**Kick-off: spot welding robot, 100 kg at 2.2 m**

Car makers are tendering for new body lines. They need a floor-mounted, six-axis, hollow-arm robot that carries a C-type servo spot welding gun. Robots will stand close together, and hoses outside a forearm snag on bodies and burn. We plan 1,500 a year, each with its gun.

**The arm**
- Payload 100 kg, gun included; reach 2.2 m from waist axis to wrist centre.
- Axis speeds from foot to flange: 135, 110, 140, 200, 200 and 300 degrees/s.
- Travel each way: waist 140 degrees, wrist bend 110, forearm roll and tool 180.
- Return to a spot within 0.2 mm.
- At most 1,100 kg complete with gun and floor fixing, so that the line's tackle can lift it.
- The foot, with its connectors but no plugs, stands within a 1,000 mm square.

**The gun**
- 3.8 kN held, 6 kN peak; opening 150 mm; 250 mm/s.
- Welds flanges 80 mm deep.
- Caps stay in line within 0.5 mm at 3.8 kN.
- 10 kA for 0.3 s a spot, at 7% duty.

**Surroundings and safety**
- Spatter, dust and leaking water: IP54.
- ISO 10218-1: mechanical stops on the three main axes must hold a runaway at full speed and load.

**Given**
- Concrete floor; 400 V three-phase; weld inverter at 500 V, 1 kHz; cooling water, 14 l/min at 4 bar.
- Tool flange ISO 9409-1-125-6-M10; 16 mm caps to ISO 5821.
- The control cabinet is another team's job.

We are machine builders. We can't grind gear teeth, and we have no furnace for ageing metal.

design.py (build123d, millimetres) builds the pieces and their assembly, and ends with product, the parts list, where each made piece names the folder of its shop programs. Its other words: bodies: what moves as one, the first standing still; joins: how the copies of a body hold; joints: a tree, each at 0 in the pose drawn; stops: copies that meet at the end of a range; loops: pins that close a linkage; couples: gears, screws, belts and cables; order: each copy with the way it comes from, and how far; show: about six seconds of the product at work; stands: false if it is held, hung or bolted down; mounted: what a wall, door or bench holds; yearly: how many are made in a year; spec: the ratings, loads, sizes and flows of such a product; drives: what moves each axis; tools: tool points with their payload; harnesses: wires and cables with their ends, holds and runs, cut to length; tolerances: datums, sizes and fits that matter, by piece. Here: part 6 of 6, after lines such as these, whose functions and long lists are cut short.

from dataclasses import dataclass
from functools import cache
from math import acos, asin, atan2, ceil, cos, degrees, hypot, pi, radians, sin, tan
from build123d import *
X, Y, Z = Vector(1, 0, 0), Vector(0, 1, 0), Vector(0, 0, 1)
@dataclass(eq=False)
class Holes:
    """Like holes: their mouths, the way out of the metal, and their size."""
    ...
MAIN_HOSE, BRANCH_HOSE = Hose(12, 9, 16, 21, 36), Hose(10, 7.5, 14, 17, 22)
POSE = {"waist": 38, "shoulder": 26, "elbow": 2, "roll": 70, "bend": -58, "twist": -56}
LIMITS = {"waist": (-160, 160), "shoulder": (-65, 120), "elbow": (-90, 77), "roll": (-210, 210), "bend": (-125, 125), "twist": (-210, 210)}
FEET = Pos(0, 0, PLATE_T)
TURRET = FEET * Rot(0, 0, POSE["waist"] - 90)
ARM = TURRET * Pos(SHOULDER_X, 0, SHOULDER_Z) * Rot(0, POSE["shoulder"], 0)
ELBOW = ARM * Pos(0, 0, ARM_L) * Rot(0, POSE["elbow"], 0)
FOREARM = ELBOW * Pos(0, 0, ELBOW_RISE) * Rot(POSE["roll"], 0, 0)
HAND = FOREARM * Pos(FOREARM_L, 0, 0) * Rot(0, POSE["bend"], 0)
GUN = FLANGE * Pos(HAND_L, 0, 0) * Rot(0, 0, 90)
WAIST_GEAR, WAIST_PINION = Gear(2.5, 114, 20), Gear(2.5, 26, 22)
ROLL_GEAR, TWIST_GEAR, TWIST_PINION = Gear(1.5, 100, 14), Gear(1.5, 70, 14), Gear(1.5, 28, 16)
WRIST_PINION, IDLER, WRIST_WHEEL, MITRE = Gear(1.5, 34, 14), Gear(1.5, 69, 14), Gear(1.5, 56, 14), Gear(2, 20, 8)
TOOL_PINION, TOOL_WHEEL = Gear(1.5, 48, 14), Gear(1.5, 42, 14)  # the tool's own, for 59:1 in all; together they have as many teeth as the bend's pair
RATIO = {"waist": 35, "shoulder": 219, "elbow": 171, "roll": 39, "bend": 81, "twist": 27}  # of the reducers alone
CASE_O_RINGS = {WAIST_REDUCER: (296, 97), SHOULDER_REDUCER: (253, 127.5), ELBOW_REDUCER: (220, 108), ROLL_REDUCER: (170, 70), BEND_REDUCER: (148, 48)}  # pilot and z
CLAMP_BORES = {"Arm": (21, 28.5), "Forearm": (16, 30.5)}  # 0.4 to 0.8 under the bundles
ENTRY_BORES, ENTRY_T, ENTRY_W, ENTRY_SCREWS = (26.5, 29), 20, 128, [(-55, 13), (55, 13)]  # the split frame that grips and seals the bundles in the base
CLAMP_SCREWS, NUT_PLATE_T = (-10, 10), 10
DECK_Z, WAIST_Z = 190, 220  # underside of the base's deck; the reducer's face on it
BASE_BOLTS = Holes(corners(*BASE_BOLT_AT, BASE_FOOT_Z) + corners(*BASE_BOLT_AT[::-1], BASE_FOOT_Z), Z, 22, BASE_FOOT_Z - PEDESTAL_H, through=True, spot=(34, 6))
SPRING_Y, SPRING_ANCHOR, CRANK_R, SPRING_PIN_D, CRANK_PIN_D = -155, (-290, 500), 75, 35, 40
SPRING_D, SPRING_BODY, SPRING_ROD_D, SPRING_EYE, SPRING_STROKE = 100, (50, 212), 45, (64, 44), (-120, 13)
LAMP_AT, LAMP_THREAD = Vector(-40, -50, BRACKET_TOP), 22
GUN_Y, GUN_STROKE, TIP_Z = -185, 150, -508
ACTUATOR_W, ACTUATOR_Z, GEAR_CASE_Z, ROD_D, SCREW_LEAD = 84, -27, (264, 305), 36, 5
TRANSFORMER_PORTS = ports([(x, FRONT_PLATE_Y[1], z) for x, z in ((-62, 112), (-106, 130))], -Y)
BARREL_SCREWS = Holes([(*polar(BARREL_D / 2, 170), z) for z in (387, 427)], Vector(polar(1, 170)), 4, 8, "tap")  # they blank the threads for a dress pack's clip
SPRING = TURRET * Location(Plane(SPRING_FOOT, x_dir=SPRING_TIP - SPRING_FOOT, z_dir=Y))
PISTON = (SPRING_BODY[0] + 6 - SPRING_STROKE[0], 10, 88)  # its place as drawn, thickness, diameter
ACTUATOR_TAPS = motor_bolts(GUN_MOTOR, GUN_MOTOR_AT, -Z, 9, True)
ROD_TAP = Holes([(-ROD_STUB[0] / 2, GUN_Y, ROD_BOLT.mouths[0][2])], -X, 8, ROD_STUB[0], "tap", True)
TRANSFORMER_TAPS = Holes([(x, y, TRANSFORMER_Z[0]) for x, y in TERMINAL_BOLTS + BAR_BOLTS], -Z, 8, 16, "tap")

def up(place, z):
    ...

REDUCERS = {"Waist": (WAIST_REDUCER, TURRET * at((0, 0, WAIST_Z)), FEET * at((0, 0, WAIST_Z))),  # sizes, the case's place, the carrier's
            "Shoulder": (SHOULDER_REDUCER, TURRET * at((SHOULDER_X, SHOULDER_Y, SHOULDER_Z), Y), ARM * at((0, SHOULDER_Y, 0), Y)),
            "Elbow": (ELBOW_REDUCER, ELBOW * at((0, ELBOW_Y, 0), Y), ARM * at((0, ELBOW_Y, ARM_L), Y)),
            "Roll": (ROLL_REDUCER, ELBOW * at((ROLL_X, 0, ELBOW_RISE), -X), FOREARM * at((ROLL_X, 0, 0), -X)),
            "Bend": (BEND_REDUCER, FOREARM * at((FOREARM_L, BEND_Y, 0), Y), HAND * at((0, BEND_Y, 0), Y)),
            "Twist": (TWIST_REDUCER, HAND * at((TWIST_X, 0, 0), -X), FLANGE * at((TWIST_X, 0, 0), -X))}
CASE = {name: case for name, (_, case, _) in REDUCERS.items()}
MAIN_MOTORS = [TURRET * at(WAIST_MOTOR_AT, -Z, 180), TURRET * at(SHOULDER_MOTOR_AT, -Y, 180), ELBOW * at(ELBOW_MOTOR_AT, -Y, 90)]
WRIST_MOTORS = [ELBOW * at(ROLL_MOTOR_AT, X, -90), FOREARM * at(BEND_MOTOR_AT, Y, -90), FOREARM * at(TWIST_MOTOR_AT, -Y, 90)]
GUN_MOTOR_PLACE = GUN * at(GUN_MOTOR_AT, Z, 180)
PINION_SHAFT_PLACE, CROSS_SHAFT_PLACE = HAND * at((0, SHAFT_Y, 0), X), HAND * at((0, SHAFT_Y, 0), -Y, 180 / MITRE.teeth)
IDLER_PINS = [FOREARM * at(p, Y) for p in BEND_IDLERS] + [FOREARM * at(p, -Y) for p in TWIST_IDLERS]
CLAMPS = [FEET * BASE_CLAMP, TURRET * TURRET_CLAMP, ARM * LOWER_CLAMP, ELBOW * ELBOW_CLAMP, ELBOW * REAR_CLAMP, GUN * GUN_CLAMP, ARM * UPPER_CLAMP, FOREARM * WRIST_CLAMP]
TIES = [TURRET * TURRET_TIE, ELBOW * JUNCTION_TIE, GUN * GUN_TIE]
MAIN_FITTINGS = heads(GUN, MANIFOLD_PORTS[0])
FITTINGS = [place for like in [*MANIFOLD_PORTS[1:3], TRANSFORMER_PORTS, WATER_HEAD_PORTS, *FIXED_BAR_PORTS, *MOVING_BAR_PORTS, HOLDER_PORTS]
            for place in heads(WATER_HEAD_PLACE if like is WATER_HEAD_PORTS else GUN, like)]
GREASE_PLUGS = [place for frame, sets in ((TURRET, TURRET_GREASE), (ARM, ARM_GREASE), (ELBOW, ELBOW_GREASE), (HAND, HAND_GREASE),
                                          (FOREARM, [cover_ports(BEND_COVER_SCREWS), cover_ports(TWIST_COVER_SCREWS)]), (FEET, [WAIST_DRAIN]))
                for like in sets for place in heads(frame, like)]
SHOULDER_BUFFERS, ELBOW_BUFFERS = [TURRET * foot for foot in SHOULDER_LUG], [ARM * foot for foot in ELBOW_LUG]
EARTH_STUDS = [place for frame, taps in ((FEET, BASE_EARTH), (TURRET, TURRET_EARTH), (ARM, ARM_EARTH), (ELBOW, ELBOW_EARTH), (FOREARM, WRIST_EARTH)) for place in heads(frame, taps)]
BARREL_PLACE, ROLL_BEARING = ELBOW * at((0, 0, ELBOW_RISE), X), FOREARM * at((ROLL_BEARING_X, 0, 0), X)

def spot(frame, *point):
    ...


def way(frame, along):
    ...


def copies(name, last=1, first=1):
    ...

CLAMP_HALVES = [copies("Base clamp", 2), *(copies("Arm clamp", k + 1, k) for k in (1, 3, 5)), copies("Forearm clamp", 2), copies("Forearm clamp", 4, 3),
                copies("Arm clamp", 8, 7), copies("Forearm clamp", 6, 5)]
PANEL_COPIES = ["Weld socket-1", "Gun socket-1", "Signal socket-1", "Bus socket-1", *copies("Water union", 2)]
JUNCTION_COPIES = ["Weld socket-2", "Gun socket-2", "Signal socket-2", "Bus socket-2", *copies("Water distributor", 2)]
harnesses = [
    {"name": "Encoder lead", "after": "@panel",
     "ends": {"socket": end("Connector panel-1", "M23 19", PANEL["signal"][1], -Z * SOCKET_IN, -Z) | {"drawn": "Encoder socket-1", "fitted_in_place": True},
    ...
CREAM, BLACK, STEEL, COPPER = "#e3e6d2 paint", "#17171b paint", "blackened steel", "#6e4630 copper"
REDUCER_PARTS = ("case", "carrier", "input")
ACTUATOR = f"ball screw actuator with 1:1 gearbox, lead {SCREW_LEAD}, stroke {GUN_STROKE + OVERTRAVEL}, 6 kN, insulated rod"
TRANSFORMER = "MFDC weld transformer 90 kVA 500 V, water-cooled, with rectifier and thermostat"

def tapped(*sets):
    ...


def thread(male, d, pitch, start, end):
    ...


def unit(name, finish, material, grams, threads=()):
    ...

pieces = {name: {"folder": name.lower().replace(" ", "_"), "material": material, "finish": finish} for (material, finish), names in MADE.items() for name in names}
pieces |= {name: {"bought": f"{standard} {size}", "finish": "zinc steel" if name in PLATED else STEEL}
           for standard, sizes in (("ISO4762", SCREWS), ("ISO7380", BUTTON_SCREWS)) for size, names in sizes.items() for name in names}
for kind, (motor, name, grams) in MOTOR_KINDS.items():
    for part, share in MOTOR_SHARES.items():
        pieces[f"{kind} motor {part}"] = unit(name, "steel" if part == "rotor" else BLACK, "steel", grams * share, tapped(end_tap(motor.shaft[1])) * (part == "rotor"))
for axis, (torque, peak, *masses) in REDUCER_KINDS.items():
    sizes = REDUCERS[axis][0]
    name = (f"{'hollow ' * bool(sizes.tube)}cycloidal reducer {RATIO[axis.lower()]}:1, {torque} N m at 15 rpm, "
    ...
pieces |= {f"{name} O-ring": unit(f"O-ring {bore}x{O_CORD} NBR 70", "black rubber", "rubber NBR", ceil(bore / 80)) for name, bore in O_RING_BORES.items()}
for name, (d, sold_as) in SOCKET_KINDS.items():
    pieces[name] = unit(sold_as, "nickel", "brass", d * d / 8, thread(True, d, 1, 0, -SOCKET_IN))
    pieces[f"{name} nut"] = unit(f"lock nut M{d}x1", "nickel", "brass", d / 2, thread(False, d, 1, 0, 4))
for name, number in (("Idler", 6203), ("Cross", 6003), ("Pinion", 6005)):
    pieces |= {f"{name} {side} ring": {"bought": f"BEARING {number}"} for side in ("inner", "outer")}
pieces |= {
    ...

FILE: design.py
    "Lamp nut": unit("lock nut M22x1", "nickel", "brass", 10, thread(False, LAMP_THREAD, 1, 0, 4)),
    "Mitre gear": unit("hardened mitre gear, module 2, 20 teeth, bore 17 with keyway", STEEL, "steel", 95),
    "Grease plug": unit("taper screw plug DIN 906 M12x1.5, precoated with sealant", "zinc steel", "steel", 7, thread(True, 12, 1.5, 1, -9)),
    "Base clamp": unit("half of a split cable entry frame IP54, with gasket and gripping inserts {} and {}".format(*ENTRY_BORES), "black plastic", "PA6-GF30", 60),
    **{f"{name} clamp": unit(f"twin cable clamp half, bores {a} and {b}", "#d9dccb plastic", "PP", 45) for name, (a, b) in CLAMP_BORES.items()},
    "Nut plate": unit("nut plate for a twin clamp, 2 x M6", "zinc steel", "steel", 160, tapped(Holes([(x, 0, 0) for x in CLAMP_SCREWS], Z, 6, NUT_PLATE_T))),
    "Tie mount": unit("screw-on cable tie mount", "white plastic", "PA6", 4),
    "Transformer": unit(TRANSFORMER, "#5d5651 paint", "steel", 16500, tapped(TRANSFORMER_TAPS, TRANSFORMER_PORTS)), "Transformer hood": unit(TRANSFORMER, BLACK, "PA6-GF30", 700),
    "Actuator housing": unit(ACTUATOR, "#8a8580 paint", "aluminium", 5200, tapped(ACTUATOR_TAPS)), "Actuator screw": unit(ACTUATOR, "steel", "steel", 1400),
    "Actuator rod": unit(ACTUATOR, "chrome", "steel", 1900, tapped(ROD_TAP)), "Actuator input": unit(ACTUATOR, "steel", "steel", 700),
    "Shunt lug": unit("pressed copper lug 72x12, two holes for M8", "copper", "copper", 215),
    "Fixed quill": unit("PTFE tube 6x5", "white plastic", "PTFE", 12) | {"flexible": True}, "Moving quill": unit("PTFE tube 6x5, short", "white plastic", "PTFE", 4),
    "Electrode cap": unit("electrode cap ISO 5821 F1 16x20, CuCr1Zr", "copper", "copper", 24),
    **{f"{name} fitting": unit(f"push-in {kind} M{size.thread}x1.5 for {size.d} mm hose", "nickel", "brass", grams, thread(True, size.thread, 1.5, 0, -7))
       for name, kind, size, grams in (("Hose", "fitting", BRANCH_HOSE, 26), ("Elbow", "swivel elbow", BRANCH_HOSE, 45))},
    "Signal box": unit("gun I/O box 24 V 3 W, IP67", "black plastic", "PA6-GF30", 800), "Weld monitor": unit("weld current monitor 24 V 2 W, IP67", "black plastic", "PA6-GF30", 700)}


def ones(*names):
    return [f"{name}-1" for name in names]


def motor_case(kind, k):
    return [f"{kind} motor {part}-{k}" for part in ("stator", "brake", "encoder")]


def motor_screws(kind, k):
    return copies(f"{kind} motor bolt", 4 * k, 4 * k - 3)


def mounted_motor(kind, k):
    return motor_case(kind, k) + motor_screws(kind, k) + [f"Motor O-ring-{k}"] * (kind == "Main")


def case_screws(axis):
    return copies(f"{axis} case bolt", REDUCERS[axis][0].case_bolts[0])


def carrier_screws(axis):
    return copies(f"{axis} carrier bolt", REDUCERS[axis][0].carrier_bolts[0])


def case_o_ring(axis):
    return [f"{axis} O-ring-1"] * (REDUCERS[axis][0] in CASE_O_RINGS)


def case(axis):
    return [f"{axis} reducer case-1", *case_o_ring(axis), *case_screws(axis)]


def carrier(axis):
    return [f"{axis} reducer carrier-1", *carrier_screws(axis)] + [f"{axis} tube-1"] * bool(REDUCERS[axis][0].tube)


def geared_input(axis):
    return [f"{axis} reducer input-1", f"{axis} gear-1", *copies(f"{axis} gear screw", 6)]


def shaft_end(k):
    return [f"End washer-{k}", f"End screw-{k}"]


def clamp(k):
    return CLAMP_HALVES[k] + copies("Clamp screw", 2 * k, 2 * k - 1)


def socket_nuts(k):
    """Of the process lines' sockets in the panel (1) or the junction plate (2)."""
    return [f"{name} socket nut-{k}" for name in ("Gun", "Signal", "Bus")] + copies("Water union nut", 2 * k, 2 * k - 1)


bodies = {
    "base": ["Floor plate-1", "Pedestal-1", "Base-1"],
    "turret": [*ones("Turret", "Waist seal", "Motor guard", "Anchor pin", "Anchor pin screw", "Tie mount", "Tie screw"), *case("Waist"), *case("Shoulder"),
               *mounted_motor("Main", 1), *mounted_motor("Main", 2), *copies("Guard screw", 2), *copies("Grease plug", 3), *copies("Shoulder buffer", 2), "Earth stud-2", *clamp(1)],
    "lower arm": [*ones("Lower arm", "Crank pin", "Keeper", "Elbow cap"), *carrier("Shoulder"), *carrier("Elbow"), *copies("Keeper bolt", 3), *copies("Carrier O-ring", 2),
                  *copies("Elbow buffer", 2), "Earth stud-3", *copies("Elbow cap screw", 3), *copies("Grease plug", 5, 4), *clamp(2), *clamp(6)],
    "elbow housing": [*ones("Elbow housing", "Elbow bracket", "Junction plate", "Lamp", "Lamp nut", "Tube seal"), *case("Elbow"), *case("Roll"), *mounted_motor("Main", 3),
                      *mounted_motor("Wrist", 1), *copies("Bracket screw", 4), *copies("Grease plug", 8, 6), *clamp(3), *clamp(4), "Tie mount-2", "Tie screw-2",
                      "Tie nut-1", "Nut plate-1", *JUNCTION_COPIES, *socket_nuts(2), *copies("Weld socket screw", 8, 5), *copies("Earth stud", 5, 4),
                      *ones("Tail plate", "Barrel", "Roll outer ring"), *copies("Tail bolt", 2), *copies("Barrel screw", 2)],
    "forearm": [*ones("Roll shaft", "Roll inner ring", "Wrist body", "Cable guide", "Bend cover", "Twist cover", "Trunnion", "Trunnion inner ring"), *carrier("Roll"), *case("Bend"),
                *mounted_motor("Wrist", 2), *mounted_motor("Wrist", 3), *copies("Wrist bolt", 12), *copies("Idler pin", 5), *copies("Idler inner ring", 5),
                *copies("End washer", 12, 8), *copies("End screw", 12, 8), *copies("Cover screw", 16), *copies("Trunnion screw", 6), *copies("Cross outer ring", 2),
                *clamp(7), "Wrist dowel-1", *copies("Grease plug", 17, 14), *copies("Roll liner", 2), "Earth stud-6"],
    "hand": [*ones("Bend housing", "Twist plate", "Trunnion outer ring", "Trunnion seal", "Bearing retainer", "Earth screw"), *carrier("Bend"), *case("Twist"), *copies("Pinion outer ring", 2), "Tube seal-2",
             *copies("Grease plug", 13, 9), "Bend dowel-1"],
    "gun": [*ones("Tool flange", "Gun bracket", "Gun dowel", "Rear plate", "Front plate", "Post", "Post cap", "Transformer", "Transformer hood", "Actuator housing", "Arm saddle",
                  "Arm cap", "Arm sleeve", "Fixed arm", "Bent shank", "Cap adapter", "Water head", "Fixed quill", "Arm terminal", "Pinch bolt", "Fixed bar", "Shunt lug",
                  "Electrode cap", "Manifold", "Signal box", "Weld monitor", "Twist liner", "Centring ring", "Shank collar", "Shank O-ring", "Dog screw", "Eye bolt"),
            *copies("Collar bolt", 2), *copies("Wing dowel", 2), *copies("Wing foot bolt", 3), *copies("Post cap screw", 6), *copies("Main fitting", 2),
            *carrier("Twist"), *mounted_motor("Gun", 1), *copies("Gun bolt", 6), *copies("Wing bolt", 3), *copies("Web dowel", 2),
            *copies("Tie bolt", 10), "Post bolt-1", *copies("Saddle dowel", 2), *copies("Arm bolt", 6), *copies("Terminal bolt", 4), *copies("Shunt bolt", 2), *copies("Manifold screw", 2), *copies("Hose fitting", 10), *copies("Elbow fitting", 2),
            *copies("Box screw", 4), *clamp(5), "Tie mount-3", "Tie screw-3"],
    "electrode": [*ones("Actuator rod", "Electrode holder", "Rod bolt", "Moving bar", "Spatter guard", "Shank socket", "Straight shank", "Moving quill"), "Electrode cap-2", "Shunt lug-2",
                  *copies("Bar bolt", 2), *copies("Spatter screw", 2), *copies("Shunt bolt", 4, 3), *copies("Hose fitting", 14, 11)],
    "balancer": ["Gas spring cylinder-1"], "balancer rod": ["Gas spring rod-1"],
    "waist rotor": ["Main motor rotor-1", "Waist pinion-1", "Waist washer-1", "End screw-13"], "waist input": geared_input("Waist"),
    "shoulder rotor": ["Main motor rotor-2", "Shoulder reducer input-1"], "elbow rotor": ["Main motor rotor-3", "Elbow reducer input-1"],
    **{f"{axis} rotor": [f"Wrist motor rotor-{k}", f"Wrist pinion-{k}", *shaft_end(k)] for k, axis in enumerate(("roll", "bend"), 1)},
    "twist rotor": ["Wrist motor rotor-3", "Tool pinion-1", *shaft_end(3)],
    **{f"idler {k}": [f"Idler-{k}", f"Idler outer ring-{k}"] for k in range(1, 6)},
    "roll input": geared_input("Roll"), "bend input": ["Bend reducer input-1", "Wrist wheel-1", *shaft_end(4)], "twist input": geared_input("Twist"),
    "cross shaft": ["Cross shaft-1", "Tool wheel-1", "Mitre gear-1", *copies("Key", 2), *copies("Cross inner ring", 2), *shaft_end(5), *shaft_end(6)],
    "pinion shaft": ["Pinion shaft-1", "Bearing spacer-1", "Mitre gear-2", "Key-3", *copies("Pinion inner ring", 2), *shaft_end(7)],
    "gun screw": ["Actuator screw-1"], "gun rotor": ["Gun motor rotor-1", "Actuator input-1"]}


def hinge(name, on, moves, place, axis=Z):
    joint = {"name": name, "type": "hinge", "on": on, "moves": moves, "at": place.position, "axis": way(place, axis)}
    return joint | ({"range": [limit - POSE[name] for limit in LIMITS[name]]} if name in LIMITS else {})


def spindle(name, on, place, axis=Z):
    return hinge(name, on, name, place, axis)


joints = [
    hinge("waist", "base", "turret", up(TURRET, WAIST_Z + 50)), hinge("shoulder", "turret", "lower arm", ARM, Y), hinge("elbow", "lower arm", "elbow housing", up(CASE["Elbow"], 50)),
    hinge("roll", "elbow housing", "forearm", up(CASE["Roll"], 35), -Z), hinge("bend", "forearm", "hand", HAND, Y), hinge("twist", "hand", "gun", up(CASE["Twist"], 30), -Z),
    {"name": "electrode", "type": "slide", "on": "gun", "moves": "electrode", "at": spot(GUN, 0, GUN_Y, 0), "axis": way(GUN, Z), "range": [0, GUN_STROKE]},
    spindle("balancer", "turret", SPRING),
    {"name": "balancer rod", "type": "slide", "on": "balancer", "moves": "balancer rod", "at": spot(SPRING, PISTON[0], 0, 0), "axis": way(SPRING, X), "range": SPRING_STROKE},
    spindle("waist input", "turret", up(CASE["Waist"], 60)), spindle("waist rotor", "turret", MAIN_MOTORS[0], -Z),
    spindle("shoulder rotor", "turret", MAIN_MOTORS[1], -Z), spindle("elbow rotor", "elbow housing", MAIN_MOTORS[2], -Z),
    spindle("roll input", "elbow housing", up(CASE["Roll"], 50), -Z), spindle("roll rotor", "elbow housing", WRIST_MOTORS[0]),
    spindle("bend input", "forearm", up(CASE["Bend"], 45)), spindle("bend rotor", "forearm", WRIST_MOTORS[1]),
    spindle("twist input", "hand", up(CASE["Twist"], 45), -Z), spindle("pinion shaft", "hand", up(PINION_SHAFT_PLACE, 70)),
    spindle("cross shaft", "forearm", up(CROSS_SHAFT_PLACE, 48)), spindle("twist rotor", "forearm", WRIST_MOTORS[2]),
    *(spindle(f"idler {k}", "forearm", up(pin, 10)) for k, pin in enumerate(IDLER_PINS, 1)),
    spindle("gun screw", "gun", GUN * Pos(0, GUN_Y, GEAR_CASE_Z[0])), spindle("gun rotor", "gun", GUN_MOTOR_PLACE)]


def reduced(axis, follows, sign):
    return {"follows": follows, "drive": axis.lower(), "ratio": sign * RATIO[axis.lower()], "between": [f"{axis} reducer input-1", f"{axis} reducer carrier-1"], "unit": True}


def mesh(*train):
    """Couples along a train of (joint, copy, gear), from the reducer to the motor."""
    return [{"follows": b[0], "drive": a[0], "ratio": -a[2].teeth / b[2].teeth, "between": [b[1], a[1]]} for a, b in zip(train, train[1:])]


def idling(*numbers):
    return [(f"idler {k}", f"Idler-{k}", IDLER) for k in numbers]


couples = [
    reduced("Waist", "waist input", 1), *mesh(("waist input", "Waist gear-1", WAIST_GEAR), ("waist rotor", "Waist pinion-1", WAIST_PINION)),
    reduced("Shoulder", "shoulder rotor", 1), reduced("Elbow", "elbow rotor", -1),
    reduced("Roll", "roll input", -1), *mesh(("roll input", "Roll gear-1", ROLL_GEAR), ("roll rotor", "Wrist pinion-1", WRIST_PINION)),
    reduced("Bend", "bend input", -1), *mesh(("bend input", "Wrist wheel-1", WRIST_WHEEL), *idling(3, 2, 1), ("bend rotor", "Wrist pinion-2", WRIST_PINION)),
    reduced("Twist", "twist input", -1), *mesh(("twist input", "Twist gear-1", TWIST_GEAR), ("pinion shaft", "Pinion shaft-1", TWIST_PINION)),
    *mesh(("pinion shaft", "Mitre gear-2", MITRE), ("cross shaft", "Mitre gear-1", MITRE)),
    *mesh(("cross shaft", "Tool wheel-1", TOOL_WHEEL), *idling(5, 4), ("twist rotor", "Tool pinion-1", TOOL_PINION)),
    {"follows": "gun screw", "drive": "electrode", "ratio": -360 / SCREW_LEAD, "between": ["Actuator screw-1", "Actuator rod-1"], "unit": True},
    {"follows": "gun rotor", "drive": "gun screw", "ratio": -1, "between": ["Actuator input-1", "Actuator screw-1"], "unit": True}]


def put(names, frame=None, side=Z, travel=60):
    step = {"put": [names] if isinstance(names, str) else names}
    return step | ({"from": way(frame, side), "travel": travel} if frame else {})


def in_turn(frame, side, travel, *names):
    return [put(name, frame, side, travel) for name in names]


def group(name, first, *steps):
    return {"group": name, "steps": [put(first), *steps]}


def reducer_parts(axis):
    return [f"{axis} reducer {part}-1" for part in REDUCER_PARTS]


def fit_o_ring(axis):
    return in_turn(CASE[axis], Z, 70, *case_o_ring(axis))


def solid_drive(axis):
    return group(f"{axis} drive", reducer_parts(axis), *fit_o_ring(axis))


def hollow_drive(axis):
    return group(f"{axis} drive", reducer_parts(axis), *fit_o_ring(axis), put(f"{axis} tube-1", CASE[axis], -Z, 170),
                 *in_turn(CASE[axis], Z, 80, f"{axis} gear-1", copies(f"{axis} gear screw", 6)))


def fit_motor(kind, k, place, *on_shaft):
    parts = motor_case(kind, k) + [f"{kind} motor rotor-{k}"]
    bench = [group(f"{kind} motor {k}", parts, *in_turn(place, Z, 60, *on_shaft))] if on_shaft else []
    return [*bench, put(f"@{kind} motor {k}" if on_shaft else parts, place, -Z, 260), put(motor_screws(kind, k), place, -Z, 200)]


def fit_clamp(k):
    return put(CLAMP_HALVES[k][0], CLAMPS[k], Z, 70)


def close_clamp(k, *onward, screws_by=()):
    """Once the bundles lie in it."""
    _, high, *screws = clamp(k)
    return [{"put": names, "path": [way(CLAMPS[k], move) for move in (Z * 61, *moves)]} for names, moves in (([high], onward), (screws, screws_by or onward))]


def screw_in(name, places, *numbers):
    return [put(f"{name}-{k}", places[k - 1], Z, 16) for k in numbers]


def plug(*numbers):
    return screw_in("Grease plug", GREASE_PLUGS, *numbers)


def earth_studs(*numbers):
    return screw_in("Earth stud", EARTH_STUDS, *numbers)


def rings(name, k):
    return [f"{name} inner ring-{k}", f"{name} outer ring-{k}"]


def fit_idler(k):
    pin = IDLER_PINS[k - 1]
    return [put(f"Idler pin-{k}", pin), group(f"idler {k}", f"Idler-{k}", put(rings("Idler", k), pin)), *in_turn(pin, Z, 40, f"@idler {k}", *shaft_end(k + 7))]

gun_steps = [  # on a bench, where the tips are aligned and the water is tried
    fit_clamp(5), put("Manifold-1", GUN, -Y), put(copies("Manifold screw", 2), GUN, Y), *screw_in("Main fitting", MAIN_FITTINGS, 1, 2), *screw_in("Hose fitting", FITTINGS, 1, 2, 3, 4),
    put(copies("Elbow fitting", 2), GUN), *in_turn(GUN, -Y, 80, copies("Saddle dowel", 2), "Arm saddle-1", copies("Web dowel", 2)), put("Eye bolt-1", GUN, X),
    group("fixed side", "Fixed arm-1", put("Shank collar-1", GUN, -Z), *in_turn(GUN, -Z, 90, "Shank O-ring-1", "Bent shank-1"),
          put("Dog screw-1", GUN, Y), put(copies("Collar bolt", 2), GUN, -X),
          # the quill is pushed right through the open arm from the cap's end; the water head is put on it outside, and then screwed in
          {"put": ["Fixed quill-1"], "in_place": "threaded"}, *in_turn(GUN, Z, 50, "Water head-1", "Cap adapter-1", "Electrode cap-1"),
          *in_turn(GUN, Z, 290, "Arm sleeve-1", "Arm terminal-1"), put(["Pinch bolt-1", *copies("Hose fitting", 8, 7)], GUN, -Y),
          put(["Transformer-1", "Transformer hood-1"], GUN, Z, 140), *in_turn(GUN, -Z, 45, "Fixed bar-1", copies("Terminal bolt", 4)), *screw_in("Hose fitting", FITTINGS, 5, 6)),
    *in_turn(GUN, -Y, 130, "@fixed side", "Arm cap-1", copies("Arm bolt", 6), "Post-1"),
    group("moving side", ones("Actuator housing", "Actuator screw", "Actuator rod", "Actuator input"),
          {"put": [*motor_case("Gun", 1), "Gun motor rotor-1"], "path": [way(GUN, Z * -35), way(GUN, Y * -120)]},
          *({"put": [f"Gun motor bolt-{k}" for k in pair], "path": [way(GUN, Z * -20), way(GUN, X * side)]} for pair, side in (((1, 4), -60), ((2, 3), 60))),
          group("holder", "Electrode holder-1", *in_turn(GUN, -Z, 320, "Shank socket-1", "Straight shank-1", "Moving quill-1", "Electrode cap-2"), put("Moving bar-1", GUN, -Y),
                put(copies("Bar bolt", 2), GUN, Y), *screw_in("Hose fitting", FITTINGS, 11, 12, 13, 14), *in_turn(GUN, -X, 100, "Spatter guard-1", copies("Spatter screw", 2))),
          put("@holder", GUN, -Z, 200), put("Rod bolt-1", GUN, -X)),
    put("@moving side", GUN, -Y, 200), *in_turn(GUN, -Y, 150, "Front plate-1", "Post cap-1", copies("Post cap screw", 6), copies("Tie bolt", 10), "Post bolt-1", "Tie mount-3", "Tie screw-3"),
    {"put": copies("Shunt lug", 2), "path": [way(GUN, X * -12), way(GUN, Y * -150)]},
    put(copies("Shunt bolt", 2), GUN, -X, 160), {"put": copies("Shunt bolt", 4, 3), "path": [way(GUN, X * -40), way(GUN, Y * -90)]},
    *screw_in("Hose fitting", FITTINGS, 9, 10), *in_turn(GUN, -Y, 120, "Signal box-1", copies("Box screw", 2))]
robot_steps = [
    put("Waist seal-1", FEET, -Z, 130), hollow_drive("Waist"), *in_turn(FEET, -Z, 180, "@Waist drive", case_screws("Waist"), "Base-1", carrier_screws("Waist")),
    *in_turn(FEET, Y, 260, "Base clamp-1", copies("Entry screw", 2), "Earth block-1", copies("Earth block screw", 2), copies("Grommet", 2), "Stop bar-1"),
    put(copies("Stop bar bolt", 2), FEET), {"put": ["Earth stud-1"], "path": [Y * 40, X * -90, Y * 220]},
    {"put": ["Waist liner-1"], "path": [Z * 32, way(TURRET, Y * -60), Z * 300]}, *plug(1, 2, 3, 18),
    *screw_in("Shoulder buffer", SHOULDER_BUFFERS, 1, 2), *earth_studs(2),
    fit_clamp(1), *in_turn(TIES[0], Z, 20, "Tie mount-1", "Tie screw-1"),
    *fit_motor("Main", 1, MAIN_MOTORS[0], "Motor O-ring-1", "Waist pinion-1", "Waist washer-1", "End screw-13"),
    solid_drive("Shoulder"), *in_turn(ARM, -Y, 160, "@Shoulder drive", case_screws("Shoulder")),
    *fit_motor("Main", 2, MAIN_MOTORS[1], "Motor O-ring-2"), *in_turn(ARM, Y, 240, "Motor guard-1", copies("Guard screw", 2)),
    *in_turn(ARM, -Y, 120, "Carrier O-ring-1", "Lower arm-1", carrier_screws("Shoulder"), "Grease plug-4"),
    put(["Gas spring cylinder-1", "Gas spring rod-1"], ARM, 3 * Z - 2 * X, 90), *in_turn(ARM, -Y, 130, "Anchor pin-1", "Anchor pin screw-1", "Crank pin-1", "Keeper-1", copies("Keeper bolt", 3)),
    fit_clamp(2), put(CLAMP_HALVES[6][0], CLAMPS[6], Z, 130), *screw_in("Elbow buffer", ELBOW_BUFFERS, 1, 2), *earth_studs(3),
    group("elbow", "Elbow housing-1", solid_drive("Elbow"), *in_turn(ELBOW, -Y, 150, "@Elbow drive", case_screws("Elbow"), "Carrier O-ring-2"),
          *plug(6, 7, 8), *fit_motor("Main", 3, MAIN_MOTORS[2], "Motor O-ring-3"), put("Tube seal-1", ELBOW, X, 80), hollow_drive("Roll"),
          *in_turn(ELBOW, X, 220, "@Roll drive", "Barrel-1", case_screws("Roll")), put(copies("Barrel screw", 2), BARREL_PLACE, BARREL_SCREWS.out, 16),
          {"put": ["Roll liner-1"], "path": [way(ELBOW, X * -148), way(ELBOW, Z * 160)]},
          *earth_studs(4, 5), *in_turn(ELBOW, Z, 40, "Tail plate-1", copies("Tail bolt", 2)),
          *fit_motor("Wrist", 1, WRIST_MOTORS[0], "Wrist pinion-1", *shaft_end(1)), fit_clamp(4),
          group("lamp", "Elbow bracket-1", put("Lamp-1", ELBOW, Z), put("Lamp nut-1", ELBOW, -Z)), *in_turn(ELBOW, -Y, 110, "@lamp", copies("Bracket screw", 2)), fit_clamp(3),
          group("junction", "Junction plate-1", *in_turn(ELBOW, X, 60, JUNCTION_COPIES, copies("Weld socket screw", 8, 5)), put(socket_nuts(2), ELBOW, -X),
                *in_turn(ELBOW, Y, 20, "Tie mount-2", "Tie screw-2"), put("Tie nut-1", ELBOW, -Y, 20)),
          *in_turn(ELBOW, Y, 60, "@junction", copies("Bracket screw", 4, 3))),
    put("@elbow", ARM, Y, 80), *in_turn(ARM, -Y, 150, carrier_screws("Elbow"), "Grease plug-5", "Elbow cap-1", copies("Elbow cap screw", 3)),
    group("roll shaft", "Roll shaft-1", put(rings("Roll", 1), FOREARM, -X, 140), put("Roll liner-2", FOREARM, X, 160)),
    *in_turn(FOREARM, X, 190, "@roll shaft", carrier_screws("Roll"), "Wrist dowel-1", "Wrist body-1"), {"put": copies("Wrist bolt", 12), "path": [way(FOREARM, X * 400), way(FOREARM, Z * 300)]},
    {"put": CLAMP_HALVES[7][:1], "path": [way(FOREARM, move) for move in (Z * 5, X * 60, Z * 160)]}, *earth_studs(6), put("Cable guide-1", FOREARM, X),
    group("hand", "Bend housing-1", put("Tube seal-2", HAND, X),
          group("pinion", "Pinion shaft-1", *in_turn(HAND, -X, 140, "Bearing retainer-1", rings("Pinion", 1), "Bearing spacer-1", rings("Pinion", 2)), put("Key-3", PINION_SHAFT_PLACE, X, 20),
                *in_turn(HAND, -X, 40, "Mitre gear-2", *shaft_end(7))),
          put("@pinion", HAND, X, 150), put("Twist plate-1", HAND, X), hollow_drive("Twist"),
          *in_turn(HAND, X, 90, "@Twist drive", case_screws("Twist"), "Tool flange-1", carrier_screws("Twist")), *in_turn(HAND, -Y, 60, rings("Trunnion", 1), "Trunnion seal-1"),
          {"put": ["Twist liner-1"], "path": [way(HAND, X * -110), way(HAND, Z * 120)]}, *plug(9, 10, 11, 12, 13), put("Earth screw-1", HAND, -Y, 16)),
    solid_drive("Bend"), {"put": ["@Bend drive"], "path": [way(FOREARM, Y * -45), way(FOREARM, X * 220)]}, put(case_screws("Bend"), HAND, Y),
    {"put": ["@hand"], "path": [way(HAND, Y * -4), way(HAND, X * 200)]},
    *in_turn(HAND, Y, 90, carrier_screws("Bend"), "Bend dowel-1", "Wrist wheel-1", *shaft_end(4)),
    group("trunnion", "Trunnion-1", group("cross", "Cross shaft-1", put(rings("Cross", 2), HAND, -Y)), put(rings("Cross", 1), HAND, Y), put("@cross", HAND, -Y),
          {"put": ["Key-1"], "path": [way(CROSS_SHAFT_PLACE, X * 4), way(HAND, Y * 30)]}, put("Key-2", CROSS_SHAFT_PLACE, X, 60),
          *in_turn(HAND, Y, 40, "Mitre gear-1", *shaft_end(6))),
    *in_turn(HAND, -Y, 70, "@trunnion", copies("Trunnion screw", 6), "Tool wheel-1", *shaft_end(5)),
    *fit_motor("Wrist", 2, WRIST_MOTORS[1], "Wrist pinion-2", *shaft_end(2)), *fit_motor("Wrist", 3, WRIST_MOTORS[2], "Tool pinion-1", *shaft_end(3)),
    *(step for k in range(1, 6) for step in fit_idler(k)),
    *in_turn(HAND, Y, 50, "Bend cover-1", copies("Cover screw", 8)), *in_turn(HAND, -Y, 50, "Twist cover-1", copies("Cover screw", 16, 9)), *plug(14, 15, 16, 17),
    *in_turn(GUN, -Y, 130, "Gun dowel-1", "Centring ring-1", "Gun bracket-1", copies("Gun bolt", 6), copies("Wing dowel", 2)),
    group("gun", "Rear plate-1", *gun_steps), *in_turn(GUN, -Y, 260, "@gun", copies("Wing bolt", 3)), put(copies("Wing foot bolt", 3), GUN, Y),
    *in_turn(GUN, X, 120, "Weld monitor-1", copies("Box screw", 4, 3)),
    *close_clamp(1, X * 200, screws_by=(X * -60, Z * 200)), *close_clamp(2, Y * 200), put("Nut plate-1", ELBOW, Z), *close_clamp(3),
    *close_clamp(4, X * -150), *close_clamp(5, X * 200), *close_clamp(6, Z * 80),
    {"put": CLAMP_HALVES[7][1:], "path": [way(FOREARM, move) for move in (Z * 8, X * 103, Z * -160)]}, put(clamp(7)[2:], FOREARM, Z, 150),
    {"put": ["Base clamp-2"], "path": [Z * 20, Y * 260]}, put(copies("Entry screw", 4, 3), FEET, Y, 260),
    group("panel", "Connector panel-1", put([*PANEL_COPIES, "Encoder socket-1", "Power socket-1"], FEET, Y),
          put([*socket_nuts(1), "Encoder socket nut-1"], FEET, -Y), put(copies("Socket screw", 4) + copies("Weld socket screw", 4), FEET, Y)),
    *in_turn(FEET, Y, 90, "Panel gasket-1", "@panel", copies("Panel screw", 6)),
    group("hatch", "Battery hatch-1", put(copies("Standoff", 4), FEET, -X), *in_turn(FEET, X, 30, "Encoder board-1", copies("Board screw", 4))),
    *in_turn(FEET, -X, 50, "Hatch gasket-1", "@hatch", copies("Hatch screw", 4))]
order = [
    put("Floor plate-1"), *in_turn(FEET, Z, 80, copies("Floor anchor", 4), copies("Jack nut", 4), copies("Jack screw", 4), copies("Foot dowel", 2), "Pedestal-1",
                                   copies("Foot washer", 8), copies("Foot bolt", 8), copies("Foot dowel", 4, 3)),
    group("robot", "Turret-1", *robot_steps), put("@robot", FEET, Z, 60),
    *({"put": [name], "path": [Z * 60, Vector(x, 0, 0) * 2]} for name, (x, _, _) in zip(copies("Base bolt", 8), BASE_BOLTS.mouths))]

joins = [  # seals and dowels are drawn without the oversize that they are sold with
    *([f"{axis} tube-1", f"{axis} reducer carrier-1", "press"] for axis in ("Waist", "Roll", "Twist")),
    ["Waist seal-1", "Turret-1", "press"], ["Tube seal-1", "Elbow housing-1", "press"], ["Tube seal-2", "Bend housing-1", "press"], ["Cable guide-1", "Wrist body-1", "snap"],
    *([name, "Battery hatch-1", "press"] for name in copies("Standoff", 4)), *([name, "Wrist body-1", "press"] for name in copies("Idler pin", 5)),
    *([f"Idler outer ring-{k}", f"Idler-{k}", "press"] for k in range(1, 6)), *([name, "Trunnion-1", "press"] for name in copies("Cross outer ring", 2)),
    *([name, "Bend housing-1", "press"] for name in [*copies("Pinion outer ring", 2), "Trunnion outer ring-1", "Trunnion seal-1", "Bearing retainer-1"]),
    ["Gun dowel-1", "Tool flange-1", "press"], ["Arm terminal-1", "Fixed arm-1", "clamp"], ["Arm sleeve-1", "Fixed arm-1", "clamp"],
    *([name, "Rear plate-1", "press"] for name in copies("Saddle dowel", 2)), *([name, "Arm saddle-1", "press"] for name in copies("Web dowel", 2)),
    *([name, seat, "press"] for name, seat in zip(copies("Foot dowel", 4), ["Floor plate-1"] * 2 + ["Pedestal-1"] * 2)),
    *([name, "Roll shaft-1", "press"] for name in ("Wrist dowel-1", "Roll inner ring-1")), ["Roll liner-2", "Roll shaft-1", "snap"],
    *([name, "Gun bracket-1", "press"] for name in copies("Wing dowel", 2)), ["Bend dowel-1", "Bend reducer carrier-1", "press"],
    *([f"{axis} liner-1", f"{axis} tube-1", "snap"] for axis in ("Waist", "Roll", "Twist")), ["Shank collar-1", "Fixed arm-1", "clamp"],
    # self-holding tapers, which the tip force drives home
    ["Cap adapter-1", "Bent shank-1", "press"], ["Shank socket-1", "Electrode holder-1", "press"], ["Straight shank-1", "Shank socket-1", "press"],
    ["Electrode cap-1", "Cap adapter-1", "press"], ["Electrode cap-2", "Straight shank-1", "press"],
    ["Fixed quill-1", "Water head-1", "press"], ["Moving quill-1", "Electrode holder-1", "press"]]


def drive(joint, kind, k, rated, peak, speed):
    return {"joint": joint, "by": [f"{kind} motor stator-{k}", f"{kind} motor rotor-{k}"], "rated": rated, "peak": peak, "speed": speed, "brake": True}


product = {
    "name": "Spot welding robot with servo gun", "yearly": 1500,
    "pieces": pieces, "bodies": bodies, "joins": joins, "joints": joints, "couples": couples, "order": order, "harnesses": harnesses,
    "loops": [{"between": ["balancer rod", "lower arm"], "at": spot(ARM, CRANK_R, SPRING_Y, 0), "axis": way(ARM, Y)}],
    "stops": [{"joint": "electrode", "at": 0, "between": ["Electrode cap-2", "Electrode cap-1"]},
              {"joint": "electrode", "at": GUN_STROKE, "between": ["Actuator rod-1", "Actuator housing-1"]}],
    # rated: what the motor holds without end, its torque x the ratio x 0.85 at most; peak: within three times that, and the reducer's torque to start and stop.
    # The reducers' torque at 15 rpm is a figure of life, which the mean over a cycle must meet: with 100 kg on the flange the elbow holds 2090 N m at most,
    # roll and bend 390, and the twist 70. The main bearings may tilt with 8820 N m at the waist and 7050 at the shoulder; of the roll's 1760, the elbow's peak asks 1380.
    "drives": [drive("waist", "Main", 1, 1950, 4900, 135), drive("shoulder", "Main", 2, 2950, 8800, 110), drive("elbow", "Main", 3, 2300, 4000, 140),
               drive("roll", "Wrist", 1, 588, 1225, 200), drive("bend", "Wrist", 2, 588, 1029, 200), drive("twist", "Wrist", 3, 320, 662, 300) | {"with": "bend"},
               drive("electrode", "Gun", 1, 3800, 6000, 250)],
    "tools": [{"on": "Tool flange-1", "at": GUN.position, "payload_kg": 100}],
    # the gun's dowel holes are reamed through its bolted-on side plates
    "tolerances": {"together": [["Rear plate", "Gun bracket"], ["Rear plate", "Arm saddle"], ["Front plate", "Arm saddle"]]},
    "stands": False, "mounted": ["Floor plate-1", *copies("Floor anchor", 4)],
    "spec": {"grams": 925000, "volts": 400, "ip": 54,  # the arm's 740 kg, the floor plate's 119 and the gun's, estimated at 66
             "mates": [["Tool flange-1", "PCD 125"]],
             "flows": [{"of": "water", "bar": 4, "in": spot(FITTINGS[a - 1], Z * 15), "out": spot(FITTINGS[b - 1], Z * 15)} for a, b in ((8, 7), (9, 10), (11, 12), (14, 13))]},
    "show": [{"move": {"electrode": 130}, "seconds": 0.6},
             {"move": {"waist": -70, "shoulder": -22, "elbow": -14, "roll": -70, "bend": 44, "twist": 56}, "seconds": 1.6},
             {"move": {"shoulder": -6, "elbow": -20, "bend": 56}, "seconds": 0.6},
             {"move": {"electrode": 0}, "seconds": 0.6}, {"move": {"electrode": 60}, "seconds": 0.4},
             {"move": {"waist": -55, "twist": 116}, "seconds": 0.7},
             {"move": {"electrode": 0}, "seconds": 0.4}, {"move": {"electrode": 130}, "seconds": 0.6},
             {"move": {"waist": 0, "shoulder": 0, "elbow": 0, "roll": 0, "bend": 0, "twist": 0}, "seconds": 1.6}, {"move": {"electrode": 0}, "seconds": 0.6}]}
